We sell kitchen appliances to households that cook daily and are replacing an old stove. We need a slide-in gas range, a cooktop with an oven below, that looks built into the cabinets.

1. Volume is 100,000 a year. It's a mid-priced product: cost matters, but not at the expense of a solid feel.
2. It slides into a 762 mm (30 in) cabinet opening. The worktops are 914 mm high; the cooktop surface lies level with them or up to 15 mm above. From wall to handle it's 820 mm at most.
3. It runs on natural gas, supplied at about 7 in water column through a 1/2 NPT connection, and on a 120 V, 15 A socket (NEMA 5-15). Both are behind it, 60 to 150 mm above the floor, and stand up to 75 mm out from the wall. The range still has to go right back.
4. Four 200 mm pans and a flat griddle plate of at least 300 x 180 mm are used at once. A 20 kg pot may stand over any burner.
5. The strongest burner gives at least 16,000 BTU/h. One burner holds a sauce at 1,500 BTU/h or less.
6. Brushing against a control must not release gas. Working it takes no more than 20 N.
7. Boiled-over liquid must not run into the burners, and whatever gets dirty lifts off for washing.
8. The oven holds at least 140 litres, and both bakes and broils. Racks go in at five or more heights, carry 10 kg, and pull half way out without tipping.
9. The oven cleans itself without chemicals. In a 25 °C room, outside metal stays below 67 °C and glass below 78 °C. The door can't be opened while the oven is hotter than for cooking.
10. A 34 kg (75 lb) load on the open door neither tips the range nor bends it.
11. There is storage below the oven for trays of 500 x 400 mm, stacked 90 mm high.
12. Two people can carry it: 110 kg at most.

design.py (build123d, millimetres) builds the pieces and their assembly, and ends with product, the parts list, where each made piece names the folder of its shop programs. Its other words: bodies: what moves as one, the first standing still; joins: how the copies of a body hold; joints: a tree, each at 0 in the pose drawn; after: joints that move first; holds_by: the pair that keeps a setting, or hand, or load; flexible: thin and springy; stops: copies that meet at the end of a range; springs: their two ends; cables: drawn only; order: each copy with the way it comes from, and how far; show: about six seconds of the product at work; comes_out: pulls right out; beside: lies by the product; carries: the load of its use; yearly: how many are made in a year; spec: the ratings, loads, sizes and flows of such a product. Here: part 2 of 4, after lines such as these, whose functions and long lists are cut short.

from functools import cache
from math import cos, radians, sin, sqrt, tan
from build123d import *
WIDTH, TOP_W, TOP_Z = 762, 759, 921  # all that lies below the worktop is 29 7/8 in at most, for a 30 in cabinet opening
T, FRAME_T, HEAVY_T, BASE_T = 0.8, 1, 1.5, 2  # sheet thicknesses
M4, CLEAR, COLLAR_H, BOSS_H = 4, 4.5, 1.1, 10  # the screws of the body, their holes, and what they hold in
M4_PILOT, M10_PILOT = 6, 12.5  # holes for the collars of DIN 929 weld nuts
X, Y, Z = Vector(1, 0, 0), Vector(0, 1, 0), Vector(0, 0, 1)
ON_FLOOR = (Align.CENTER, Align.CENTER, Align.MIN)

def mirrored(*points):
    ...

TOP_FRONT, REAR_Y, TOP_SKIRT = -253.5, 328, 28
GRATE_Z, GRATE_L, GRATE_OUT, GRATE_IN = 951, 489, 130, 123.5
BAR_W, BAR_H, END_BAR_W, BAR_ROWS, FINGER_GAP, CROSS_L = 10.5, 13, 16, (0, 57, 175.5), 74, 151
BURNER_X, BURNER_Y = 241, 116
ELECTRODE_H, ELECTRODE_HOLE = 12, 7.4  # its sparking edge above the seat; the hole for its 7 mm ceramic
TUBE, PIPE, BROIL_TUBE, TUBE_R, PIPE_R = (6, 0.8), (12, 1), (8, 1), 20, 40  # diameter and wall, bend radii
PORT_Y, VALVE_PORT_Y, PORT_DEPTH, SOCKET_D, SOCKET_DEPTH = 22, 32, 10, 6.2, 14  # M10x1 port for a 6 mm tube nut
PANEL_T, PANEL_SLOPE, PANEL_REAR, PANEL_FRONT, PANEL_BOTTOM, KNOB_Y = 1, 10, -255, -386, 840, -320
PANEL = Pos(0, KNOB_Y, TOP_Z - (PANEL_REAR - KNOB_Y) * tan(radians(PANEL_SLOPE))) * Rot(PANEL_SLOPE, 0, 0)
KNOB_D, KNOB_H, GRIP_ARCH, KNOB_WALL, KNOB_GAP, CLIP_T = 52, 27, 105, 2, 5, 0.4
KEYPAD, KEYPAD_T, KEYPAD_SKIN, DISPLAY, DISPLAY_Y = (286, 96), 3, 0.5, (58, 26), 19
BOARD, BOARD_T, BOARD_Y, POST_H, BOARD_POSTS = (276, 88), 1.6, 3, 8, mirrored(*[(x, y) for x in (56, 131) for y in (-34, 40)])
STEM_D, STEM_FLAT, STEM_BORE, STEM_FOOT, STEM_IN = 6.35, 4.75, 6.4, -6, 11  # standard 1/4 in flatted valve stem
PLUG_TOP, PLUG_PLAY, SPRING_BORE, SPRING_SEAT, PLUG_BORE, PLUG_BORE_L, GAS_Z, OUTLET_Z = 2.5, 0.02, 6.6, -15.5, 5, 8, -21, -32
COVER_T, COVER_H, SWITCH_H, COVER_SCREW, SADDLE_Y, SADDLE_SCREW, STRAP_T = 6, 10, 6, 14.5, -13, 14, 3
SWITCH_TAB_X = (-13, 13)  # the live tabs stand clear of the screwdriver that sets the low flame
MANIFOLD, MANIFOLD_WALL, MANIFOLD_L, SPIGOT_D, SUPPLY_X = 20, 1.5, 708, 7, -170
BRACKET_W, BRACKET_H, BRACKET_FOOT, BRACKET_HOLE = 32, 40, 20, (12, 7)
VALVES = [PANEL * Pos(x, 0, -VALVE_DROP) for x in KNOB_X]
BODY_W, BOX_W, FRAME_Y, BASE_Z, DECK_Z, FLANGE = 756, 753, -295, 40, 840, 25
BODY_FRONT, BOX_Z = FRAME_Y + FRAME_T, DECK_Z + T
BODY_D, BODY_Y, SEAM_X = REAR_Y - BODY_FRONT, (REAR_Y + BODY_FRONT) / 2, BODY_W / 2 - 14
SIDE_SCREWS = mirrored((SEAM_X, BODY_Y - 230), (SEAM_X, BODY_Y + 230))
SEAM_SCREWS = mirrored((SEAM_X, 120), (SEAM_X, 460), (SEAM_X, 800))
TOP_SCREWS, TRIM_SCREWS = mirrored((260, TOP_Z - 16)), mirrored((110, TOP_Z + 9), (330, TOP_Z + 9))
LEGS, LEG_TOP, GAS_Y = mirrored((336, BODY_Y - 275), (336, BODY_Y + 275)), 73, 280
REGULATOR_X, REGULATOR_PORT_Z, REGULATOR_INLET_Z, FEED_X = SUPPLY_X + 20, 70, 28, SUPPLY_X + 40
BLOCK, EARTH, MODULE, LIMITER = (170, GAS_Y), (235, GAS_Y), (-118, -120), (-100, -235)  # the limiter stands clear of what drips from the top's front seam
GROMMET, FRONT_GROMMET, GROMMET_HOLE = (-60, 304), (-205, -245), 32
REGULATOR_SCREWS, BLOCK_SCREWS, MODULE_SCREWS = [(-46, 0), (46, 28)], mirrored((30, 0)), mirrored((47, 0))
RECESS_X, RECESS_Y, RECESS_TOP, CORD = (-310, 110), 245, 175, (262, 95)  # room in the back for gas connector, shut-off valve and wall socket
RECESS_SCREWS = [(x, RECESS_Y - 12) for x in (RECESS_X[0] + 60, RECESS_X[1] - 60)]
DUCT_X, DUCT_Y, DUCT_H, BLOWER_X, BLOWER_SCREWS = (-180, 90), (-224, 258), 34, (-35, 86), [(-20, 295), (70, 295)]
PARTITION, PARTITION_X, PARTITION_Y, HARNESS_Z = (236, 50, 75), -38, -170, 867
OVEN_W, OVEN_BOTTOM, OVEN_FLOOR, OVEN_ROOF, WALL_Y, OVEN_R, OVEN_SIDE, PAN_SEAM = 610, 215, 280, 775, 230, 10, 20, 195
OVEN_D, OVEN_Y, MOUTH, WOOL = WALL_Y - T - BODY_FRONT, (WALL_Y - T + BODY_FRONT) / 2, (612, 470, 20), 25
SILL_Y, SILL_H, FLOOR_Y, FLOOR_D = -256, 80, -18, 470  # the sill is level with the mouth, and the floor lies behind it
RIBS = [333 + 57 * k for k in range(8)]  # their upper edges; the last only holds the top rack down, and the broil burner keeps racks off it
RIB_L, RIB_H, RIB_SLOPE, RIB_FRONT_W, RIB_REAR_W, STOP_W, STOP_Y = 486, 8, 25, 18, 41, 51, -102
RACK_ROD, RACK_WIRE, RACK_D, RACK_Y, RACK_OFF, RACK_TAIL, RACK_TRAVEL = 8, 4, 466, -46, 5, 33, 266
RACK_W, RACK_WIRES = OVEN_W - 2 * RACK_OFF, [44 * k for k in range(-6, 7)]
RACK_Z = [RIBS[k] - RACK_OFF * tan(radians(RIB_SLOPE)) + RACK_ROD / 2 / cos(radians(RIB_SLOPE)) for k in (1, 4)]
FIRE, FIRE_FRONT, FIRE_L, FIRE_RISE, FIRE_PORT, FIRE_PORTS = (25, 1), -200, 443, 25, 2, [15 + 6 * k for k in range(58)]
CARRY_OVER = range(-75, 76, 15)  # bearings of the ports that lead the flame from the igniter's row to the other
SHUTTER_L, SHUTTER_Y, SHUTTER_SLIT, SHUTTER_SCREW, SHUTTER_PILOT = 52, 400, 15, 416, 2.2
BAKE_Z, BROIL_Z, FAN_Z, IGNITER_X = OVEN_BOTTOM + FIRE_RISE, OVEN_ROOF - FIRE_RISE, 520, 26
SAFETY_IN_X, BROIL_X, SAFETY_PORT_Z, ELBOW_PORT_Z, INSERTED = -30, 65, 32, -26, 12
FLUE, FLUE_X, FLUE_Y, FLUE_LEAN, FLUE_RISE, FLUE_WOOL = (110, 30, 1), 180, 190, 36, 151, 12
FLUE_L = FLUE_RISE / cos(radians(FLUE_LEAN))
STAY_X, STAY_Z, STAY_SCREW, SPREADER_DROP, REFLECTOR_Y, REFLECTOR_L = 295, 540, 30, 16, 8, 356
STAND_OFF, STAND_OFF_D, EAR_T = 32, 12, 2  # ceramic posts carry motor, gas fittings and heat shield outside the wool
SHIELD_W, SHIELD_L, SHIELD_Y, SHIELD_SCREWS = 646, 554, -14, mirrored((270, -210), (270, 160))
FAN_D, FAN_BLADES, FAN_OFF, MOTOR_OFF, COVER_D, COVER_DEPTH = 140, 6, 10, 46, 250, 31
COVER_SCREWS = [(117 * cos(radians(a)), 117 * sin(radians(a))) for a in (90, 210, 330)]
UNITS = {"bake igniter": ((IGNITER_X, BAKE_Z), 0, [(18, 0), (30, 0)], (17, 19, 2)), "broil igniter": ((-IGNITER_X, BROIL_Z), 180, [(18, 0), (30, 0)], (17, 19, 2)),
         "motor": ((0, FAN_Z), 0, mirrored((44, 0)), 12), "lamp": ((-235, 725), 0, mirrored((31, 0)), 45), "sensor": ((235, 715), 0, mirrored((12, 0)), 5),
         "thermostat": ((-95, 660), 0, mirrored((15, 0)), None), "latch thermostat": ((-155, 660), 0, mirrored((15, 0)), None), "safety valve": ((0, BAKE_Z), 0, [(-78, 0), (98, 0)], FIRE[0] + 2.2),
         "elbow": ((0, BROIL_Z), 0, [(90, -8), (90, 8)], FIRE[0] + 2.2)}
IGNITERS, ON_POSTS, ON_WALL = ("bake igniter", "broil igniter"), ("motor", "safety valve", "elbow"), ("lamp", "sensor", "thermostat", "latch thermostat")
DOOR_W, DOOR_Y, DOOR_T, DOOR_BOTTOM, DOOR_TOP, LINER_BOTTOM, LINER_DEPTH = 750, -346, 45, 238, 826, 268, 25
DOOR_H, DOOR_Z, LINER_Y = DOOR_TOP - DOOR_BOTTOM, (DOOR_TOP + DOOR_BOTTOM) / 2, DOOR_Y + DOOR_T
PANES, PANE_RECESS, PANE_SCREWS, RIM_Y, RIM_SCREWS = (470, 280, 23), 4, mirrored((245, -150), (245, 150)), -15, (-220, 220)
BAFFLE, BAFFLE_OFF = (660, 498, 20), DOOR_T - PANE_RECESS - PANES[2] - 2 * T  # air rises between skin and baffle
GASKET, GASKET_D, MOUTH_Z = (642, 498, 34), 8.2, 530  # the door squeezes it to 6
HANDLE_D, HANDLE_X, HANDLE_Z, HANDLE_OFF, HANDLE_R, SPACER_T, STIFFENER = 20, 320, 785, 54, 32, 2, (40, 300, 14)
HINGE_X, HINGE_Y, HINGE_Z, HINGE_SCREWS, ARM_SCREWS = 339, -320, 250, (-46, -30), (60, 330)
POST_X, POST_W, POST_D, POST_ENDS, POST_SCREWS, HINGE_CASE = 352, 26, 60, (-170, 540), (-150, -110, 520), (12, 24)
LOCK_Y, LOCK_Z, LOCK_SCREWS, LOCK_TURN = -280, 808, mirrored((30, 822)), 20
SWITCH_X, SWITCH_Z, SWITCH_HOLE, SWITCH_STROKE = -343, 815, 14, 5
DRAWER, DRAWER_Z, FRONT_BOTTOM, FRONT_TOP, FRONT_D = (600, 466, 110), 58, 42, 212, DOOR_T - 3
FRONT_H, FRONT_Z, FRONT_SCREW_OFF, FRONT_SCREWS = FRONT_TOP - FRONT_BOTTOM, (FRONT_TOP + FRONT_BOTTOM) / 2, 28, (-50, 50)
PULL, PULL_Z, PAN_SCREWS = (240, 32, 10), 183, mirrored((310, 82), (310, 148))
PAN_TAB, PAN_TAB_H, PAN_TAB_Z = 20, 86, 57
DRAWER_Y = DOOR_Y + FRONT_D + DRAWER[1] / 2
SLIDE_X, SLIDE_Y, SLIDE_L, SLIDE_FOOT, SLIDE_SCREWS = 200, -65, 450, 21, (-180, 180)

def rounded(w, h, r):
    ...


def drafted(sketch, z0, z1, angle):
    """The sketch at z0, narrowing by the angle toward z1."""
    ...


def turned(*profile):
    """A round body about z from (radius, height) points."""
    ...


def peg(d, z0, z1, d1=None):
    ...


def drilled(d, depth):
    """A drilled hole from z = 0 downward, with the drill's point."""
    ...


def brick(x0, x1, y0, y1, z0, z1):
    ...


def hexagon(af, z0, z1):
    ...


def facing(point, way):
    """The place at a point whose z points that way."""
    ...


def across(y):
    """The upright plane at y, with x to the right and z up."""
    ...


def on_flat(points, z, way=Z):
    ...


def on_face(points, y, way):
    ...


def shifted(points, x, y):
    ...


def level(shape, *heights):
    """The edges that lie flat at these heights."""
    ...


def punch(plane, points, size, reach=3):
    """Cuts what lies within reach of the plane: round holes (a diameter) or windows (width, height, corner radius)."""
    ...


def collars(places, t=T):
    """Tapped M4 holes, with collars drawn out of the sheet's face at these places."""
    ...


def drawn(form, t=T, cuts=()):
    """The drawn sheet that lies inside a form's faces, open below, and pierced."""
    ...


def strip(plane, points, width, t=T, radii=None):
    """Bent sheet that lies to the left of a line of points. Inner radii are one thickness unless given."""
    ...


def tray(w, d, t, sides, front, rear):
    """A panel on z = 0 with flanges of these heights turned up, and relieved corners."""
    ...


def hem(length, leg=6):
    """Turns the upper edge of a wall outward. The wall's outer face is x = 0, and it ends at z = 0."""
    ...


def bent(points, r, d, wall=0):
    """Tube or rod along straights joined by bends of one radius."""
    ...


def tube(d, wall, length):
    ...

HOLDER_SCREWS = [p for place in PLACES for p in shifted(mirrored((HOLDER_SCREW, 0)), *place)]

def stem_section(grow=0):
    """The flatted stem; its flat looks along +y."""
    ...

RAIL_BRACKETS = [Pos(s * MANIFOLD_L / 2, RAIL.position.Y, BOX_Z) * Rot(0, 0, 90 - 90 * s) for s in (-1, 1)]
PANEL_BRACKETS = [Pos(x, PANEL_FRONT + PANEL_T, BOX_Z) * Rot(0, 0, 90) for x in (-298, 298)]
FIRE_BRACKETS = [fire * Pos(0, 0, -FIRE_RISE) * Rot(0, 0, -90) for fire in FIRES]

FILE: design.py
SLIDE_HOLES = [(s * (SLIDE_X + SLIDE_FOOT), SLIDE_Y + y) for s in (-1, 1) for y in SLIDE_SCREWS]
PAN_HOLES = [(s * SLIDE_X, SLIDE_Y + y) for s in (-1, 1) for y in SLIDE_SCREWS]
BASE_SCREWS = shifted(REGULATOR_SCREWS, REGULATOR_X, GAS_Y) + shifted(BLOCK_SCREWS, *BLOCK)

LIMITER_SCREWS = shifted(UNITS["thermostat"][2], *LIMITER)
STAY_SCREWS = mirrored((STAY_X + STAY_SCREW, STAY_Z))
FRAME_HINGE_SCREWS, FRAME_POST_SCREWS = (mirrored(*[(HINGE_X, HINGE_Z + z) for z in heights]) for heights in (HINGE_SCREWS, POST_SCREWS))


def foot_holes(brackets, side=1):
    return [tuple((b * Pos(BRACKET_HOLE[0], side * BRACKET_HOLE[1])).position)[:2] for b in brackets]


def make_base():
    with BuildPart() as p:
        add(Pos(0, BODY_Y) * Rot(180, 0, 0) * tray(BODY_W, BODY_D, BASE_T, 18, 18, 18))
        for points, size in ((LEGS, M10_PILOT), ([EARTH], 4), ([(x, 215) for x in range(-250, 251, 100)], (80, 10, 4))):
            punch(Plane.XY, points, size)
        collars(on_flat(SIDE_SCREWS + BASE_SCREWS + RECESS_SCREWS + SLIDE_HOLES, -BASE_T, -Z), BASE_T)
    return p.part


def make_side():
    """Lies flat: x is its depth and y its height. The same panel serves left and right."""
    h, inset = DECK_Z - BASE_Z, BODY_W / 2 - SEAM_X
    with BuildPart() as p:
        add(tray(BODY_D, h, T, FLANGE, FLANGE, FLANGE))
        ends = [(y - BODY_Y, inset) for _, y in SIDE_SCREWS[::2]]
        punch(across(-h / 2), ends, CLEAR)
        collars(on_face(ends, h / 2 - T, -Y))
        collars([facing((s * (BODY_D / 2 - T), z - BASE_Z - h / 2, inset), -s * X) for s in (-1, 1) for _, z in SEAM_SCREWS[::2]])
    return p.part


def make_frame():
    with BuildPart() as p:
        add(brick(-BODY_W / 2, BODY_W / 2, 0, FRAME_T, BASE_Z, DECK_Z - 3))
        add(strip(Plane.YZ, [(FLANGE, DECK_Z), (0, DECK_Z), (0, DECK_Z - 20)], BODY_W - 2 * FLANGE - 6, FRAME_T))
        for points, size in (([(0, MOUTH_Z)], MOUTH), ([(0, BASE_Z)], (DRAWER[0] + 16, 290, 8)), (mirrored((HINGE_X, HINGE_Z)), (14, 26, 1)), ([(4, LOCK_Z)], (22, 5, 1)),
                             (SEAM_SCREWS + LOCK_SCREWS + FRAME_HINGE_SCREWS + FRAME_POST_SCREWS, CLEAR), ([(SWITCH_X, SWITCH_Z)], SWITCH_HOLE)):
            punch(Plane.XZ, points, size)
    return p.part


def make_post():
    """A channel behind the frame. The hinge's case lies in a window of each flange, and these take the open door's weight.
    It runs up past the oven's mouth, so that its ends bear lightly on the frame; its web lies outside the wool."""
    y, x = POST_D / 2, POST_X - HINGE_X
    with BuildPart() as p:
        add(strip(Plane.XY.offset(sum(POST_ENDS) / 2), [(POST_W, y), (0, y), (0, -y), (POST_W, -y)], POST_ENDS[1] - POST_ENDS[0], HEAVY_T))
        punch(Plane.XZ, [(x, 0)], (HINGE_CASE[0] + 0.6, HINGE_CASE[1] + 0.6, 0.8), POST_D)
        for s in (-1, 1):
            collars(on_face([(x, z) for z in HINGE_SCREWS + POST_SCREWS], s * (y - HEAVY_T), -s * Y), HEAVY_T)
    return p.part


def make_back():
    with BuildPart() as p:
        add([brick(-BODY_W / 2, BODY_W / 2, 0, T, BASE_Z - 15, DECK_Z + 50), brick(-SEAM_X, SEAM_X, 0, T, DECK_Z, TOP_Z + 17)])
        add(brick(RECESS_X[0] + 4, RECESS_X[1] - 4, 0, T, 0, RECESS_TOP - 4), mode=Mode.SUBTRACT)
        vents = [(x, z) for x in range(-250, 251, 100) for z in (195, 215, 865)]
        for points, size in ((SEAM_SCREWS + TOP_SCREWS + STAY_SCREWS, CLEAR), (vents, (80, 8, 3))):
            punch(Plane.XZ, points, size)
        collars(on_face(TRIM_SCREWS, 0, -Y))
    return p.part


def make_recess():
    """Stands on the base round the regulator, and is open to the rear."""
    (x0, x1), y, z0, relief = RECESS_X, REAR_Y - 0.5, BASE_Z + T, 2 * T + 1
    with BuildPart() as p:
        add(strip(Plane.XY.offset((z0 + RECESS_TOP) / 2), [(x0, y), (x0, RECESS_Y), (x1, RECESS_Y), (x1, y)], RECESS_TOP - z0 - 2 * relief))
        add(strip(Plane.YZ.offset((x0 + x1) / 2), [(y, RECESS_TOP), (RECESS_Y, RECESS_TOP), (RECESS_Y, z0), (RECESS_Y - 21, z0)], x1 - x0 - 2 * relief))
        punch(Plane.XY.offset(RECESS_TOP), [(SUPPLY_X, GAS_Y), (FEED_X, GAS_Y)], PIPE[0] + 4)
        punch(Plane.XY.offset(BASE_Z), RECESS_SCREWS, CLEAR)
        punch(Plane.YZ.offset(x1), [CORD], 16)
    return p.part


def make_duct():
    """Welded under the burner box, whose underside is z = 0. The blower's mouth fills its open end."""
    (x0, x1), (y0, y1), relief = DUCT_X, DUCT_Y, 2 * T + 1
    with BuildPart() as p:
        add(strip(across((y0 + y1) / 2), [(x0 - 15, -T), (x0, -T), (x0, -DUCT_H), (x1, -DUCT_H), (x1, -T), (x1 + 15, -T)], y1 - y0 - 2 * relief))
        add(strip(Plane.YZ.offset((x0 + x1) / 2), [(y0, -1), (y0, -DUCT_H), (0, -DUCT_H)], x1 - x0 - 2 * relief))
        add(strip(Plane.YZ.offset((x0 + BLOWER_X[0]) / 2), [(0, -DUCT_H), (y1, -DUCT_H), (y1, -1)], BLOWER_X[0] - x0 - 2 * relief))
    return p.part


def make_partition():
    """Screens the board from the burner box, and turns the cooling air toward it. Lies flat; its flanges point forward."""
    w, h, d = PARTITION
    with BuildPart() as p:
        add(tray(w, h, T, d, 16, 0))
        punch(Plane.XY, [(GROMMET[0] - PARTITION_X, HARNESS_Z - BOX_Z - h / 2)], GROMMET_HOLE)
    return p.part

def make_burner_box():
    """The top and the control panel lie on its walls."""
    w, h, y0, y1 = BOX_W / 2, TOP_Z - T - DECK_Z, PANEL_FRONT + 18, REAR_Y - 7
    with BuildPart() as p:
        add(strip(across((y0 + y1) / 2), [(-w, h), (-w, 0), (w, 0), (w, h)], y1 - y0))
        add(brick(15 - w, w - 15, PANEL_FRONT + 1.5, REAR_Y - 1, 0, T))
        add(Pos(0, 0, -DECK_Z) * PANEL * brick(-WIDTH, WIDTH, -80, 65, -PANEL_T, 40), mode=Mode.SUBTRACT)
        add(brick(-WIDTH, WIDTH, PANEL_REAR - 7, TOP_FRONT + 9, h - TOP_SKIRT - 3, h), mode=Mode.SUBTRACT)
        for points, size in ((SIDE_SCREWS + foot_holes(PANEL_BRACKETS, -1) + BLOWER_SCREWS + LIMITER_SCREWS, CLEAR), ([(SUPPLY_X, GAS_Y)], PIPE[0] + 4),
                             ([GROMMET, FRONT_GROMMET], GROMMET_HOLE), ([(FLUE_X, 261)], (FLUE[0] + 2 * FLUE_WOOL + 2, 117, 3)),
                             ([(PARTITION_X, PARTITION_Y - 34)], (PARTITION[0] - 20, 30, 4)), ([(x, y) for x in range(-200, 201, 100) for y in (-372, -358)], (86, 8, 3))):
            punch(Plane.XY, points, size)
        collars(on_flat(HOLDER_SCREWS + foot_holes(RAIL_BRACKETS) + shifted(MODULE_SCREWS, *MODULE), 0, -Z))
    return p.part


def make_anti_tip():
    """The installer screws it to the floor; its slotted bridge lies over the foot of a rear leg."""
    with BuildPart() as p:
        add(strip(Plane.XZ, [(-45, 0), (-23, 0), (-23, 10), (23, 10), (23, 0), (45, 0)], 70, 2))
        punch(Plane.XY.offset(10), [(0, -20)], (14, 54, 6))
        punch(Plane.XY, mirrored((36, -20), (36, 20)), 5.5)
    return p.part

# ================================================================ oven

def on_wall(name):
    """A unit's place: its z points into the oven from the outside of the rear wall."""
    place, turn, *_ = UNITS[name]
    return across(WALL_Y).location * Pos(*place) * Rot(0, 0, turn)


def unit_screws(*names):
    return [(q.X, q.Z) for name in names for q in ((on_wall(name) * Pos(*p)).position for p in UNITS[name][2])]


def make_cavity():
    """Roof and rear wall; its lower edge is seam welded to the burner pan."""
    z0, z1, y = OVEN_BOTTOM - T, OVEN_ROOF + T, BODY_FRONT + T
    with BuildPart() as p:
        add(strip(Plane.YZ, [(PAN_SEAM, z0), (WALL_Y, z0), (WALL_Y, z1), (y, z1), (y, z1 + 15)], OVEN_W + 2 * OVEN_SIDE, T, (OVEN_R, OVEN_R, T)))
        for place, _, _, opening in UNITS.values():
            if opening:
                punch(across(WALL_Y), [place], opening)
        punch(across(WALL_Y), unit_screws(*ON_POSTS, *ON_WALL), CLEAR)
        collars(on_face(shifted(COVER_SCREWS, 0, FAN_Z) + unit_screws(*IGNITERS), WALL_Y, Y) + on_flat(foot_holes(FIRE_BRACKETS[1:]), z1))
        punch(Plane.XY.offset(z1), [(FLUE_X, FLUE_Y)], (FLUE[0] - 6, FLUE[1], 3))
    return p.part


def make_burner_pan():
    """Its front rises between the cavity's sides to a sill, under which wool keeps the bake burner's heat from frame, door and drawer."""
    front, wall, w = BODY_FRONT + T, SILL_Y - T, OVEN_W / 2 + OVEN_SIDE
    with BuildPart() as p:
        add(strip(Plane.YZ, [(front, SILL_H - 10), (front, SILL_H), (wall, SILL_H), (wall, 0), (PAN_SEAM, 0)], OVEN_W - 1))
        add(brick(-w, w, SILL_Y + 3, PAN_SEAM, 0, T))
        collars(on_flat(foot_holes(FIRE_BRACKETS[:1]), 0, -Z))
        punch(Plane.XY, SHIELD_SCREWS, CLEAR)
        punch(Plane.XY, mirrored((35, -110), (35, 0), (35, 110)), (14, 90, 6))  # air for the bake flame
    return p.part


def make_shield():
    """Hangs on posts under the whole burner pan, and carries the wool that keeps its heat from the drawer."""
    with BuildPart() as p:
        add(Pos(0, SHIELD_Y) * tray(SHIELD_W, SHIELD_L, T, 14, 14, 0))
        punch(Plane.XY, SHIELD_SCREWS, CLEAR)
    return p.part


@cache
def cavity_side_form(hand):
    """Its ribs look into the oven along +z; hand is 1 on the left and -1 on the right. The rear of each rib holds down the tail of the rack below,
    and its lobe stops that tail. Ahead of the lobe the rib is narrow, so that the rack can be tilted up and taken out."""
    middle, end, x = (OVEN_BOTTOM + OVEN_ROOF) / 2, RIB_L / 2, STOP_Y - OVEN_Y
    outline = [(end, 0), (-end, 0), (-end, -RIB_FRONT_W), (x - STOP_W + RIB_FRONT_W, -RIB_FRONT_W), (x, -STOP_W), (x + 12, -RIB_REAR_W), (end, -RIB_REAR_W)]
    with BuildSketch() as rib:
        Polygon(*[(hand * u, v) for u, v in outline[::hand]], align=None)
        fillet(vertices(), 7.5)
    with BuildPart() as p:
        extrude(rounded(OVEN_D, OVEN_ROOF - OVEN_BOTTOM, OVEN_R), -OVEN_SIDE)
        fillet(level(p, 0), 4)
        with Locations(*[(0, z - middle) for z in RIBS]):
            add(drafted(rib.sketch, 0, RIB_H, RIB_SLOPE))
        face = faces().filter_by(Plane.XY).filter_by_position(Axis.Z, -0.1, 0.1)[0]
        fillet([e for w in face.inner_wires() for e in w.edges()] + level(p, RIB_H), 3)
    return p.part


def make_cavity_side(hand=1):
    return drawn(cavity_side_form(hand))


def make_stay():
    """Hangs the cavity's rear on the back panel."""
    with BuildPart() as p:
        add(strip(Plane.XY, [(-25, 0), (0, 0), (0, REAR_Y - WALL_Y - FRAME_T), (STAY_SCREW + 15, REAR_Y - WALL_Y - FRAME_T)], 50, FRAME_T))
        collars(on_face([(STAY_SCREW, 0)], REAR_Y - WALL_Y - FRAME_T, -Y), FRAME_T)
    return p.part


def make_flue():
    """Along z, both ends mitred so that they lie level when it leans."""
    w, d, wall = FLUE
    with BuildPart() as p:
        with BuildSketch():
            RectangleRounded(w, d, 2)
            offset(amount=-wall, mode=Mode.SUBTRACT)
        extrude(amount=2 * FLUE_L, both=True)
        add(Rot(FLUE_LEAN, 0, 0) * brick(-w, w, -400, 400, 0, FLUE_RISE), mode=Mode.INTERSECT)
    return p.part


def make_oven_floor():
    w, h = OVEN_W / 2 - RIB_H - 3, OVEN_FLOOR - OVEN_BOTTOM
    with BuildPart() as p:
        add(Rot(180, 0, 0) * tray(2 * w, FLOOR_D, T, h, 12, 12))
        punch(Plane.XY, mirrored((w - 28, -150), (w - 28, 0), (w - 28, 150)), (16, 120, 7))
    return p.part


def make_spreader():
    half = [(110, -SPREADER_DROP), (128, -T), (150, -T)]
    return strip(Plane.XZ, [(-x, z) for x, z in half[::-1]] + half, 440)


def make_reflector():
    """Lies on the broil burner, and turns its flames down and away from the roof."""
    half = [(45, 0), (95, -12)]
    return strip(Plane.XZ, [(-x, z) for x, z in half[::-1]] + half, REFLECTOR_L)


def make_oven_burner():
    """Along +y from its shut end; the jet blows into the open end and draws air in with it."""
    with BuildPart() as p:
        add(Rot(-90, 0, 0) * tube(*FIRE, FIRE_L))
        punch(Plane.YZ, [(y, 0) for y in FIRE_PORTS], FIRE_PORT, FIRE[0])
        add([Rot(0, a, 0) * Pos(0, FIRE_PORTS[-1]) * peg(FIRE_PORT, 10, FIRE[0]) for a in CARRY_OVER], mode=Mode.SUBTRACT)
        punch(Plane.XY.offset(FIRE[0] / 2), [(0, SHUTTER_SCREW)], SHUTTER_PILOT)
    return p.part


def make_shutter():
    """A sleeve that slides on the burner's mouth, toward the jet, to set the primary air. A screw in its slit locks it."""
    with BuildPart() as p:
        with BuildSketch(Plane.XZ.rotated((0, 0, SHUTTER_SLIT / 2))), Locations((FIRE[0] / 2, 0)):
            Rectangle(T, SHUTTER_L, align=Align.MIN)
        revolve(axis=Axis.Z, revolution_arc=360 - SHUTTER_SLIT)
    return p.part


def make_impeller():
    with BuildPart() as p:
        add(peg(56, 0, FRAME_T))
        with PolarLocations(0, FAN_BLADES):
            add(brick(0, 45, -9, 4, 0, FRAME_T))
            add(strip(Plane.YZ.offset(FAN_D / 2 - 15), [(-9, 0), (7, 0), (7, 14)], 30, FRAME_T))
        add(peg(6.1, 0, FRAME_T) & brick(-4, 4, -4, 2.05, 0, FRAME_T), mode=Mode.SUBTRACT)  # on the shaft's flat
    return p.part


COVER_CUTS = [(Plane.XY, COVER_SCREWS, CLEAR),
              (Plane.XY.offset(COVER_DEPTH), [(r * cos(radians(a)), r * sin(radians(a))) for r, n in ((12, 6), (25, 12), (38, 18)) for a in range(0, 360, 360 // n)], 9),
              *[(Plane(Rot(0, 0, a) * facing((92, 0, COVER_DEPTH / 2), (1, 0, 1))), [(0, 0)], 11) for a in range(0, 360, 15)]]


def fan_cover_form():
    with BuildPart() as p:
        add(turned((0, -10), (COVER_D / 2 + 10, -10), (COVER_D / 2 + 10, T), (106, T), (78, COVER_DEPTH), (0, COVER_DEPTH)))
        fillet([e for e in level(p, T, COVER_DEPTH) if e.geom_type == GeomType.CIRCLE and e.radius < COVER_D / 2], 6)
    return p.part


def make_fan_cover():
    """Air enters by the middle holes and leaves by those round the slope."""
    with BuildPart() as p:
        add(drawn(fan_cover_form(), T, COVER_CUTS))
        add(peg(COVER_D, -1, COVER_DEPTH + 1), mode=Mode.INTERSECT)
    return p.part


RACK_R, RACK_RISE, RACK_WIRE_L, RACK_BAR_L = 12, RACK_ROD + RACK_WIRE, RACK_D + RACK_ROD, RACK_W - RACK_ROD
RACK_HALF = [(0.05, RACK_D / 2, RACK_RISE), (RACK_W / 2, RACK_D / 2, RACK_RISE), (RACK_W / 2, RACK_D / 2 - RACK_TAIL, 0), (RACK_W / 2, -RACK_D / 2, 0)]
RACK_LINE = RACK_HALF + [(-x, y, z) for x, y, z in RACK_HALF[::-1]]


def make_rack_frame():
    """The upturned tail is the stop, and stands over the wires as a rear guard. Its ends are butt welded there; the weld is drawn as a hairline gap"""
    return bent(RACK_LINE, RACK_R, RACK_ROD)


def make_rack_bar():
    return peg(RACK_ROD, -RACK_BAR_L / 2, RACK_BAR_L / 2)


def make_rack_wire():
    return peg(RACK_WIRE, -RACK_WIRE_L / 2, RACK_WIRE_L / 2)


# ================================================================ door and drawer. Panels lie flat: z points to the rear, y up.

def upright(y, z):
    return Plane((0, y, z), -X, Y).location


def make_door_skin():
    with BuildPart() as p:
        add(tray(DOOR_W, DOOR_H, T, DOOR_T - 3, 10, DOOR_T - 3))
        punch(across(DOOR_H / 2), [(x, 12) for x in range(-308, 309, 88)], (78, 11, 3))  # the air that came in at the open bottom leaves here
        punch(Plane.XY, [(0, 0)], (490, 290, 12))
        punch(Plane.XY, mirrored((HANDLE_X, HANDLE_Z - DOOR_Z)), 6.6)
        for s in (-1, 1):
            punch(Plane.YZ.offset(s * DOOR_W / 2), [(y, DOOR_T + RIM_Y) for y in RIM_SCREWS], CLEAR)
    return p.part


CLIP_X, CLIP_Y, CLIP_CORNER = GASKET[0] / 2, GASKET[1] / 2, GASKET[2] * (1 - cos(radians(45)))
CLIPS = mirrored(*[(CLIP_X, y) for y in range(-200, 201, 50)], *[(x, s * y) for s in (-1, 1) for x, y in [(x, CLIP_Y) for x in range(25, 276, 50)] + [(CLIP_X - CLIP_CORNER, CLIP_Y - CLIP_CORNER)]])
LINER_CUTS = [(Plane.XY.offset(-PANE_RECESS), [(0, 0)], (440, 250, 20)), (Plane.XY.offset(-PANE_RECESS), PANE_SCREWS, CLEAR),
              (Plane.XY, mirrored(*[(HINGE_X, HINGE_Z + z - DOOR_Z) for z in ARM_SCREWS]), CLEAR), (Plane.XY, [(-4, LOCK_Z - DOOR_Z)], (20, 10, 2)),
              (Plane.XY, shifted(CLIPS, 0, MOUTH_Z - DOOR_Z), 3), (across(LINER_BOTTOM - DOOR_Z), mirrored((HINGE_X, -LINER_DEPTH)), (16, 36, 2)),
              *[(Plane.YZ.offset(s * (DOOR_W / 2 - T)), [(y, RIM_Y) for y in RIM_SCREWS], M4_PILOT) for s in (-1, 1)]]


@cache
def liner_form():
    with BuildPart() as p:
        with BuildSketch(Pos(0, (DOOR_TOP - T + LINER_BOTTOM) / 2 - DOOR_Z)):
            RectangleRounded(DOOR_W - 2 * T, DOOR_TOP - T - LINER_BOTTOM, 10)
        extrude(amount=-LINER_DEPTH)
        add(drafted(rounded(540, 350, 24), 0, -PANE_RECESS, 45), mode=Mode.SUBTRACT)
        fillet(level(p, 0, -PANE_RECESS), 4)
    return p.part


def make_door_liner():
    return drawn(liner_form(), T, LINER_CUTS)


def make_baffle():
    """Holds the wool and screens the skin from it; screwed to the window pack."""
    with BuildPart() as p:
        add(tray(*BAFFLE[:2], T, *[BAFFLE[2]] * 3))
        punch(Plane.XY, [(0, 0)], (PANES[0] - 20, PANES[1] - 20, 12))
        punch(Plane.XY, PANE_SCREWS, CLEAR)
    return p.part


HANDLE_LINE = [(-HANDLE_X, 0, 0), (-HANDLE_X, -HANDLE_OFF, 0), (HANDLE_X, -HANDLE_OFF, 0), (HANDLE_X, 0, 0)]


def make_handle():
    with BuildPart() as p:
        add(bent(HANDLE_LINE, HANDLE_R, HANDLE_D))
        with Locations(*[facing(HANDLE_LINE[k], Y) for k in (0, -1)]):
            add([peg(6, 0, -16), drilled(5, 19)], mode=Mode.SUBTRACT)
    return p.part


def make_stiffener():
    """Spreads the load of one end of the handle over the skin. It stands upright, so that the air passes it."""
    w, length, h = STIFFENER
    with BuildPart() as p:
        add(strip(across(35 - length / 2), [(-w / 2, h), (-w / 2, 0), (w / 2, 0), (w / 2, h)], length, HEAVY_T))
        punch(Plane.XY, [(0, 0)], 6.6)
    return p.part


def make_drawer_pan():
    """Its three free edges are hemmed. The drawer's front is screwed to a tab on each side wall."""
    w, d, h = DRAWER
    with BuildPart() as p:
        add(tray(w, d, T, h, h, h))
        tab = strip(Plane.XY.offset(PAN_TAB_Z), [(w / 2 - T, PAN_TAB - d / 2), (w / 2 - T, -d / 2), (w / 2 + PAN_TAB, -d / 2)], PAN_TAB_H)
        add([tab, tab.mirror(Plane.YZ)])
        for turn, reach, length in ((0, w, d), (90, d, w), (180, w, d)):
            add(Rot(0, 0, turn) * Pos(reach / 2, 0, h) * hem(length - 4 * T - 2))
        punch(Plane.XY, shifted(PAN_HOLES, 0, -DRAWER_Y), CLEAR)
        punch(across(-d / 2), shifted(PAN_SCREWS, 0, -DRAWER_Z), CLEAR)
    return p.part


def make_drawer_front():
    with BuildPart() as p:
        add(tray(DOOR_W, FRONT_H, T, *[FRONT_D] * 3))
        punch(Plane.XY, [(0, PULL_Z - FRONT_Z)], PULL)
        for s in (-1, 1):
            punch(Plane.YZ.offset(s * DOOR_W / 2), [(y, FRONT_SCREW_OFF) for y in FRONT_SCREWS], CLEAR)
    return p.part


def make_drawer_liner():
    """Closes the drawer front from behind, and is screwed to it and to the pan. Its flanges point forward."""
    w = DOOR_W - 2 * T
    with BuildPart() as p:
        add(tray(w, FRONT_H - 2 * T - 1, T, 24, 12, 12))
        collars(on_flat(shifted(PAN_SCREWS, 0, -FRONT_Z), T))
        collars([facing((s * (w / 2 - T), y, FRONT_D - FRONT_SCREW_OFF), -s * X) for s in (-1, 1) for y in FRONT_SCREWS])
    return p.part



def built(solids, less=()):
    with BuildPart() as p:
        add(solids)
        for cut in less:
            add(cut, mode=Mode.SUBTRACT)
    return p.part


def pegs(points, d, z0, z1):
    return [Pos(*p) * peg(d, z0, z1) for p in points]


# M4 holes of bought units
TAPPED = {"arm": on_face([(0, z) for z in ARM_SCREWS], LINER_Y - T - HINGE_Y, Y), "lock": on_face(shifted(LOCK_SCREWS, 0, -LOCK_Z), BODY_FRONT - LOCK_Y, -Y),
          "runner": on_flat([(0, y) for y in SLIDE_SCREWS], DRAWER_Z - BASE_Z), "blower": on_flat(BLOWER_SCREWS, 0), "post": on_flat([(0, 0)], STAND_OFF) + on_flat([(0, 0)], 0, -Z),
          "panes": on_flat(PANE_SCREWS, 0) + on_flat(PANE_SCREWS, -PANES[2], -Z), **{name: on_flat(UNITS[name][2], 0) for name in ON_WALL}}


def screw_holes(name):
    return [place * peg(M4, 0, -BOSS_H) for place in TAPPED[name]]


def make_screw(d, length, head, high):
    return turned((0, -length), (d / 2 - 0.12 * d, -length), (d / 2, 0.12 * d - length), (d / 2, 0), (head / 2, 0), (head / 2, high / 2), (head * 0.31, high), (0, high))


def make_nut(d, af, h):
    return built(hexagon(af, 0, h), [peg(d, 0, h)])


def make_weld_nut(d, af, h, pilot, collar):
    return built([hexagon(af, 0, h), peg(pilot - 0.16, -collar, 0)], [peg(d, -collar, h)])


def make_stand_off():
    return built(peg(STAND_OFF_D, 0, STAND_OFF), screw_holes("post"))

def make_tube_nut():
    """z = 0 is the port's face; the sleeve at its tip seats in the port's cone."""
    return built([hexagon(11, 1, 6), turned((0, 1), (5, 1), (5, -7), (4.2, -7), (4.2, -PORT_DEPTH - 0.18), (0, -PORT_DEPTH - 2.7))], [peg(TUBE[0], -15, 6)])


def make_keypad():
    """The display stands in its window, under the overlay."""
    with BuildPart() as p:
        extrude(Pos(0, 0, -KEYPAD_T) * rounded(*KEYPAD, 5), KEYPAD_T - KEYPAD_SKIN)
        punch(Plane.XY, [(0, DISPLAY_Y)], (DISPLAY[0] + 1, DISPLAY[1] + 1, 0.5), KEYPAD_T)
    return p.part


def make_overlay():
    """One unbroken sheet over keypad and display, which keeps spills from the board."""
    return extrude(rounded(*KEYPAD, 5), -KEYPAD_SKIN)


def make_display():
    w, h = DISPLAY
    return brick(-w / 2, w / 2, -h / 2, h / 2, -KEYPAD_T - POST_H, -KEYPAD_SKIN - 0.2)


def make_electrode():
    return turned((0, -30), (1.4, -30), (1.4, -22), (3.5, -22), (3.5, 0), (4.8, 0), (4.8, 2), (3.5, 3), (3.5, ELECTRODE_H - 1),
                  (5, ELECTRODE_H - 1), (5, ELECTRODE_H), (2, ELECTRODE_H + 0.8), (0, ELECTRODE_H + 0.8))


def make_switch():
    return built([brick(-18, 18, -10, 12, 0, SWITCH_H), *[brick(x - 3, x + 3, 12, 20, 2.6, 3.4) for x in SWITCH_TAB_X]],
                 [turned((0, 0), (5.1, 0), (5.1, 1.4), (7.1, 1.4), (7.1, 4.6), (5.1, 4.6), (5.1, SWITCH_H), (0, SWITCH_H)), *pegs(mirrored((COVER_SCREW, 0)), 3.4, 0, SWITCH_H)])


def make_switch_cam():
    return built([peg(10, 0.2, SWITCH_H), peg(14, 1.5, 4.5)], [extrude(stem_section(0.08), SWITCH_H)])


def make_module():
    return built([brick(-40, 40, -20, 20, 0, 26), brick(-54, 54, -8, 8, 0, 2)], pegs(MODULE_SCREWS, CLEAR, 0, 2))


def make_grommet():
    r = GROMMET_HOLE / 2
    return turned((r - 3, -3), (r, -3), (r + 1.5, 0), (r, 0), (r, T), (r + 3, T), (r + 3, T + 2), (r - 3, T + 2))

def make_blower():
    """A cross-flow blower: it draws air from behind the oven through its underside. z = 0 is the burner box's underside."""
    (x0, x1), y = BLOWER_X, DUCT_Y[1] - 2
    return built([brick(x0, x1, y + 8, 324, -62, 0), brick(x0, x1, y, y + 8, -DUCT_H, 0), brick(x1, x1 + 34, 274, 318, -58, -12)],
                 [brick(x0 + 2, x1 - 2, y, 322, 2 - DUCT_H, -BOSS_H - 1), brick(x0 + 2, x1 - 2, y + 8 + 2, 322, -60, -DUCT_H + 2), brick(x0 + 2, x1 - 2, y, y + 28, -BOSS_H - 1, -2),
                  *[brick(x0 + 6, x1 - 6, u, u + 7, -62, -60) for u in range(270, 316, 9)], *screw_holes("blower")])


def make_block():
    return built([brick(-22, 22, -14, 14, 0, 20), brick(-37, 37, -8, 8, 0, 2)], pegs(BLOCK_SCREWS, CLEAR, 0, 2))


INLET_FACE = facing((58, 0, REGULATOR_INLET_Z), X)


def make_regulator():
    """The inlet, 1/2 NPT, points along the recess; the outlets take 12 mm pipe in compression sleeves."""
    outlets = mirrored(((FEED_X - SUPPLY_X) / 2, 0))
    return built([brick(-34, 34, -18, 18, 0, 54), brick(-53, 53, -9, 35, 0, 2), INLET_FACE * hexagon(28, -24, 0), facing((0, 18, 28), Y) * peg(50, 0, 14, 30),
                  *[Pos(*o) * hexagon(17, 54, REGULATOR_PORT_Z) for o in outlets]],
                 [INLET_FACE * peg(21.34, 0, -14), INLET_FACE * peg(14, 0, -48), brick(-24, 24, -5, 5, 24, 36), *pegs(outlets, PIPE[0] - 2, 30, REGULATOR_PORT_Z),
                  *pegs(outlets, PIPE[0], REGULATOR_PORT_Z - INSERTED, REGULATOR_PORT_Z), *pegs(REGULATOR_SCREWS, CLEAR, 0, 2)])


def wall_unit(name, solids, less=()):
    """A unit with a foot plate on the rear wall, screwed from inside the oven."""
    return built([*solids, *pegs(UNITS[name][2], 8, -BOSS_H, 0)], [*less, *screw_holes(name)])


def make_igniter():
    """Its foot lies inside the oven; its plug is drawn out through the wall's opening."""
    guard = [brick(-9, 9, -5, 5, z, z + 4) for z in range(38, 80, 8)]
    return built([brick(-8, 8, -9, 9, -14, 86), brick(-10, 36, -11, 11, T, T + 1)], guard + pegs(UNITS["bake igniter"][2], CLEAR, 0, 2))


def make_motor():
    plate = [brick(-52, 52, -12, 12, -STAND_OFF - EAR_T, -STAND_OFF), *[brick(x - 1, x + 1, -12, 12, -MOTOR_OFF, -STAND_OFF) for x in (-31, 31)]]
    return built([*plate, brick(-32, 32, -32, 32, -MOTOR_OFF - 32, -MOTOR_OFF)],
                 [peg(8.1, -MOTOR_OFF - 22, 0), peg(20.2, -MOTOR_OFF - 20.1, -MOTOR_OFF - 1.9), *pegs(UNITS["motor"][2], CLEAR, -MOTOR_OFF, 0)])


def make_rotor():
    """A small wheel between plate and winding cools the shaft."""
    seat, wheel = T + FAN_OFF, 2 - MOTOR_OFF
    vanes = [Rot(0, 0, a) * brick(-27, 27, -0.5, 0.5, wheel, wheel + 8) for a in (0, 60, 120)]
    return built([peg(8, -MOTOR_OFF - 21, seat), peg(20, -MOTOR_OFF - 20, -MOTOR_OFF - 2), peg(6, seat, seat + 8), *vanes], [brick(-4, 4, 2, 4, seat, seat + 8)])


def make_lamp():
    return wall_unit("lamp", [brick(-38, 38, -25, 25, -1, 0), turned((0, -34), (14, -34), (22, -10), (22, 14), (16, 24), (0, 26))])


def make_sensor():
    return wall_unit("sensor", [brick(-19, 19, -7, 7, -1, 0), peg(4, 0, 130), peg(9, -10, 0)])


def make_limiter():
    return wall_unit("thermostat", [brick(-22, 22, -7, 7, -1, 0), peg(17, -12, 0)])


def gas_unit(name, x0, x1, ears, ports):
    """A body on posts behind the wool, with a jet that reaches into the burner's mouth, and compression fittings."""
    back, mouth = WALL_Y - GAS_Y, WALL_Y - FIRE_FRONT - FIRE_L
    solids = [brick(x0, x1, -14, 14, back - 16, back + 16), peg(12, back, mouth + 5, 7), *[brick(*ear, -14, 14, -STAND_OFF - EAR_T, -STAND_OFF) for ear in ears]]
    less = [peg(1.8, back, 0), *pegs(UNITS[name][2], CLEAR, back, 0)]
    for x, y, d in ports:
        end = facing((x, y, back), Y * y)
        solids.append(end * hexagon(17, 13 - abs(y), 0))
        less += [end * peg(d, 0, -INSERTED), end * peg(d - 2, 0, -abs(y))]
    return built(solids, less)


def make_safety_valve():
    return gas_unit("safety valve", -65, 85, [(-86, -55), (75, 106)], [(SAFETY_IN_X, SAFETY_PORT_Z, PIPE[0]), (BROIL_X, SAFETY_PORT_Z, BROIL_TUBE[0])])


def make_elbow():
    elbow = gas_unit("elbow", -12, 78, [(60, 98)], [(BROIL_X, ELBOW_PORT_Z, BROIL_TUBE[0])])
    return built(elbow, [facing((0, 0, WALL_Y - GAS_Y), X) * peg(7, -2, BROIL_X + 5)])


def make_hinge_body():
    """Origin on the pivot. The balance spring lies in the case behind the frame."""
    y = FRAME_Y - HINGE_Y
    return built([brick(-2, 2, 0, y, -8, 8), Rot(0, 90, 0) * peg(15.6, -2, 2), Rot(0, 90, 0) * peg(6, -6, 6), brick(-9, 9, y - 2, y, -54, 15), Pos(0, y + 72.5) * Box(HINGE_CASE[0], 145, HINGE_CASE[1])],
                 [facing((0, y, z), Y) * peg(CLEAR, -2, 0) for z in HINGE_SCREWS])


def make_hinge_arm():
    """With the door level, its heel meets the underside of the body's tongue."""
    y = LINER_Y - T - HINGE_Y
    return built([brick(-6, 6, -11, 9, -12, 40), brick(-6, 6, -11, y, 40, ARM_SCREWS[1] + 15)],
                 [brick(-2.1, 2.1, -8, 10, -13, 12), Rot(0, 90, 0) * peg(6.1, -7, 7), *screw_holes("arm")])


def make_lock():
    """Origin on the hook's pivot. A motor turns the hook, and a switch closes at each end of its swing."""
    return built([brick(-40, 40, BODY_FRONT - LOCK_Y, 50, 1.2, 27), peg(5, -1.2, 2), peg(9, -3, -1.2)], screw_holes("lock"))


def make_lock_hook():
    return built([peg(12, -1, 1), brick(-3, 3, -37, 0, -1, 1), brick(0, 11, -37, -29, -1, 1)], [peg(5.1, -1, 1)])


def make_door_switch():
    """Snaps into the frame, whose face is z = 0. Its own spring sends the plunger after the opening door, and the contact opens."""
    r = SWITCH_HOLE / 2
    return built(turned((0, -32), (r - 0.6, -32), (r - 0.6, -6), (r + 0.4, -FRAME_T), (r, -FRAME_T), (r, 0), (r + 2, 0), (r + 2, 1.5), (0, 1.5)),
                 [peg(6.2, -1, 1.5), peg(9.2, -9, -1)])


def make_plunger():
    tip = FRAME_Y - LINER_Y
    return built([peg(6, -8, tip - 3), Pos(0, 0, tip - 3) * Solid.make_sphere(3), peg(9, -8, -1 - SWITCH_STROKE)])


def make_gasket():
    w, h, r = GASKET
    with BuildPart() as p:
        with BuildSketch(Plane.XZ):
            with Locations((w / 2, GASKET_D / 2)):
                Circle(GASKET_D / 2)
        sweep(path=rounded(w, h, r).wire())
        with Locations(*CLIPS):
            add(turned((0, 2), (1.5, 2), (1.5, -T), (1.9, -T), (0.8, -5), (0, -5)))
    return p.part


def make_panes():
    """Three heat-reflecting panes with air between them, in a steel frame; drawn as one block"""
    w, h, t = PANES
    return built([brick(-w / 2, w / 2, -h / 2, h / 2, -t, 0), brick(-255, 255, -160, 160, -1.5, 0), *pegs(PANE_SCREWS, 8, -t, 0)], screw_holes("panes"))


def make_frame_of(outside, inside, t):
    return built(Box(*outside, t, align=ON_FLOOR), [Box(*inside, t, align=ON_FLOOR)])


# The glass wool is soft and cut oversize; it is drawn as it lies, like a stiff board
WOOL_FOOT, ROOF_Z = HINGE_Z + 20, OVEN_ROOF + T


def make_side_wool():
    """Fills the hollow of a cavity side."""
    return extrude(rounded(OVEN_D - 8, OVEN_ROOF - OVEN_BOTTOM - 8, OVEN_R), T - OVEN_SIDE)


def make_wool():
    """Over roof and sides, and slit for the rear flanges of the hinge posts; z = 0 lies on the roof."""
    w, y0, y1, drop = OVEN_W / 2 + OVEN_SIDE + WOOL + 0.5, BODY_FRONT + 3, WALL_Y + STAND_OFF, WOOL_FOOT - ROOF_Z
    with BuildPart() as p:
        add(strip(across((y0 + y1) / 2), [(w, drop), (w, WOOL), (-w, WOOL), (-w, drop)], y1 - y0, WOOL, (0.5, 0.5)))
        slit = brick(w - WOOL - 0.5, w, BODY_FRONT + POST_D - 3, BODY_FRONT + POST_D + 1, drop, HINGE_Z + POST_ENDS[1] + 1 - ROOF_Z)
        add([brick(FLUE_X - 57, FLUE_X + 57, FLUE_Y - 21, y1, 0, WOOL), slit, mirror(slit, Plane.YZ, mode=Mode.PRIVATE)], mode=Mode.SUBTRACT)
        punch(across(y0), mirrored((HINGE_X, HINGE_Z + POST_SCREWS[-1] - ROOF_Z)), 7, 9)  # the screws' tips
        punch(Plane.XY, foot_holes(FIRE_BRACKETS[1:]), 10, WOOL)
    return p.part


def make_rear_wool():
    """Covers the whole wall. It hangs on the posts, and the units on them keep it there."""
    w, z0 = OVEN_W / 2 + OVEN_SIDE - 1, OVEN_BOTTOM - T
    with BuildPart() as p:
        add(brick(-w, w, 0, STAND_OFF, z0, ROOF_Z - 0.5))
        for name, size in (("motor", 12), ("lamp", (77, 51, 0.5)), ("sensor", (39, 15, 0.5)), ("thermostat", (45, 18, 0.5)), ("latch thermostat", (45, 18, 0.5)), *[(name, (18, 20, 0.5)) for name in IGNITERS]):
            punch(Plane.XZ, [UNITS[name][0]], size, STAND_OFF)
        for points, size in ((unit_screws(*ON_POSTS), STAND_OFF_D + 0.2), (mirrored((w, STAY_Z)), (112, 52, 1)), ([(0, BAKE_Z - 8), (0, BROIL_Z + 8)], (36, 56, 12))):
            punch(Plane.XZ, points, size, STAND_OFF)
        punch(Plane.XZ, shifted(COVER_SCREWS, 0, FAN_Z) + unit_screws(*IGNITERS), 7, 9)  # the screws' tips
        punch(across(STAND_OFF), [(IGNITER_X, BAKE_Z + 18)], (18, 36, 0.5), STAND_OFF / 2)  # the bake igniter's leads and plug pass over the safety valve
    return p.part


def make_flue_wool():
    """A sleeve along the flue, shut in between the oven's blanket and the top."""
    w, d, _ = FLUE
    with BuildPart() as p:
        with BuildSketch():
            RectangleRounded(w + 2 * FLUE_WOOL, d + 2 * FLUE_WOOL, FLUE_WOOL)
            RectangleRounded(w + 0.4, d + 0.4, 2, mode=Mode.SUBTRACT)
        extrude(amount=2 * FLUE_L, both=True)
        add(Rot(FLUE_LEAN, 0, 0) * brick(-w, w, -400, REAR_Y - 3 - FLUE_Y, WOOL, TOP_Z - T - ROOF_Z), mode=Mode.INTERSECT)
    return p.part


def make_bottom_wool():
    """A channel in its upper face leads air from the rear to the burner pan. Its front end is turned up under the sill."""
    y0, y1 = SHIELD_Y - SHIELD_L / 2 + 2, SHIELD_Y + SHIELD_L / 2
    return built([brick(2 - SHIELD_W / 2, SHIELD_W / 2 - 2, y0, y1, 0, STAND_OFF), brick(1 - OVEN_W / 2, OVEN_W / 2 - 1, y0, SILL_Y - 1, 0, STAND_OFF + SILL_H - 1)],
                 [brick(-100, 100, -225, y1, STAND_OFF - 14, STAND_OFF), *pegs(SHIELD_SCREWS, STAND_OFF_D + 0.2, 0, STAND_OFF)])


def make_door_wool():
    """Fills the baffle right up to the window pack; thinner over the liner's recess and the gasket's clips."""
    t = DOOR_T - BAFFLE_OFF - 2 * T
    pad = make_frame_of((BAFFLE[0] - 4, BAFFLE[1] - 4), (PANES[0] + 0.4, PANES[1] + 0.4), t)
    return built(pad, [brick(-272, 272, -177, 177, PANES[2] - 2, t), Pos(0, 0, t - 5) * make_frame_of((DOOR_W, DOOR_H), (GASKET[0] - 26, GASKET[1] - 28), 5), *pegs(PANE_SCREWS, 8.4, 0, t)])


def make_drawer_wool():
    """Fills the drawer's front round its pull; z = 0 lies on the front's sheet."""
    t, y = FRONT_D - 2 * T, PULL_Z - FRONT_Z
    return built(Box(DOOR_W - 18, FRONT_H - 6, t, align=ON_FLOOR),
                 [brick(-PULL[0] / 2 - 1, PULL[0] / 2 + 1, y - 18, y + 18, 0, 22), *pegs(shifted(PAN_SCREWS, 0, -FRONT_Z), 7, t - 9, t)])


def make_knob_clip():
    """A slit sleeve of spring steel: its barbs bite into the knob, and its leaf is drawn 0.2 into the stem's flat."""
    flat, r = STEM_FLAT - STEM_D / 2, STEM_D / 2 + CLIP_T
    sleeve = built([extrude(stem_section(CLIP_T), STEM_IN - 1), brick(-r - 0.3, r + 0.3, -0.6, 0.6, 2, 4)], [extrude(stem_section(), STEM_IN), brick(-0.5, 0.5, -r, 0, 0, STEM_IN)])
    return built([sleeve, brick(-1.5, 1.5, flat - 0.2, flat, 3, 8)])


def make_pull():
    """Snaps into the drawer front's face and covers the slot's cut edge; the fingers hook behind its lip."""
    w, d, r = PULL
    return built([extrude(rounded(w + 6, d + 6, r + 3), 1.2), extrude(rounded(w - 0.4, d - 0.4, r - 0.2), -22), drafted(rounded(w - 4 * r, d + 1, 1), -T, -6, 10)],
                 [Pos(0, 0, -1) * extrude(rounded(w - 3.4, d - 3.4, r - 1.7), -19.5), Pos(0, -3.5, 1.2) * extrude(rounded(w - 3.4, d - 10.4, r - 1.7), -3)])


def make_tab():
    return strip(Plane.YZ, [(0, 11), (0, 0), (9, 0)], 6.3)


def make_ring_terminal():
    return built([peg(8, 0, T), brick(-9, 0, -2, 2, 0, T), facing((-7, 0, 2), -X) * peg(4.4, 0, 8)], [peg(4.3, 0, T)])


def make_slide_rail():
    """z = 0 lies on the base."""
    return built([brick(-x, x, -SLIDE_L / 2, SLIDE_L / 2, 0, z) for x, z in ((14, 14), (SLIDE_FOOT + 6, 2))],
                 [brick(-12.1, 12.1, -SLIDE_L, SLIDE_L / 2 - 3, 4.9, 11.1), brick(-8.1, 8.1, -SLIDE_L, SLIDE_L / 2 - 3, 5, 14), *pegs(mirrored(*[(SLIDE_FOOT, y) for y in SLIDE_SCREWS]), CLEAR, 0, 2)])


def make_slide_runner():
    y, top = SLIDE_L / 2, DRAWER_Z - BASE_Z
    return built([brick(-12, 12, -y, y - 3, 5, 11), brick(-8, 8, -y, y - 3, 5, top)], screw_holes("runner"))


def make_leg():
    return built([peg(36, 0, 3), hexagon(24, 3, 8), peg(10, 0, LEG_TOP)])


def make_mains_plug():
    """NEMA 5-15P: the blades stand 12.7 apart, and 11.9 from the earth pin."""
    return built([brick(-13, 13, -20, 15, 0, 22), *[Pos(x, -28, 3 + 11.9) * Box(1.5, 16, 6.4) for x in (-6.35, 6.35)], facing((0, -20, 3), -Y) * peg(4.8, 0, 19)])


# ================================================================ fasteners and wiring

SKIN, LINER = upright(DOOR_Y, DOOR_Z), upright(LINER_Y, DOOR_Z)
PCB = PANEL * Pos(0, 0, -KEYPAD_T - POST_H) * Rot(0, 180, 0)
STRAPS = [v * Plane((0, SADDLE_Y - MANIFOLD, GAS_Z), X, -Y).location for v in VALVES]
GRATES = [Rot(0, 0, a) * Pos(-BURNER_X, 0, GRATE_Z - BAR_H) for a in (0, 180)]
HINGES = [Pos(s * HINGE_X, HINGE_Y, HINGE_Z) for s in (-1, 1)]

SLIDES = [Pos(s * SLIDE_X, SLIDE_Y, BASE_Z) for s in (-1, 1)]
CAVITY_SIDES = [Pos(0, OVEN_Y) * Rot(0, 0, a) * Plane((-OVEN_W / 2, 0, (OVEN_BOTTOM + OVEN_ROOF) / 2), Y, X).location for a in (0, 180)]
RACKS = [Pos(0, RACK_Y, z) for z in RACK_Z]
FAN, DOOR_SWITCH = on_wall("motor"), facing((SWITCH_X, FRAME_Y, SWITCH_Z), -Y)
SHIELD_Z, FLUE_PLACE, BOX_LIMITER = OVEN_BOTTOM - STAND_OFF - 2 * T, Pos(FLUE_X, FLUE_Y, ROOF_Z) * Rot(-FLUE_LEAN, 0, 0), Pos(*LIMITER, BOX_Z) * Rot(180, 0, 0)
GROMMETS = on_flat([GROMMET, FRONT_GROMMET], DECK_Z) + on_face([(GROMMET[0], HARNESS_Z)], PARTITION_Y - T, Y)
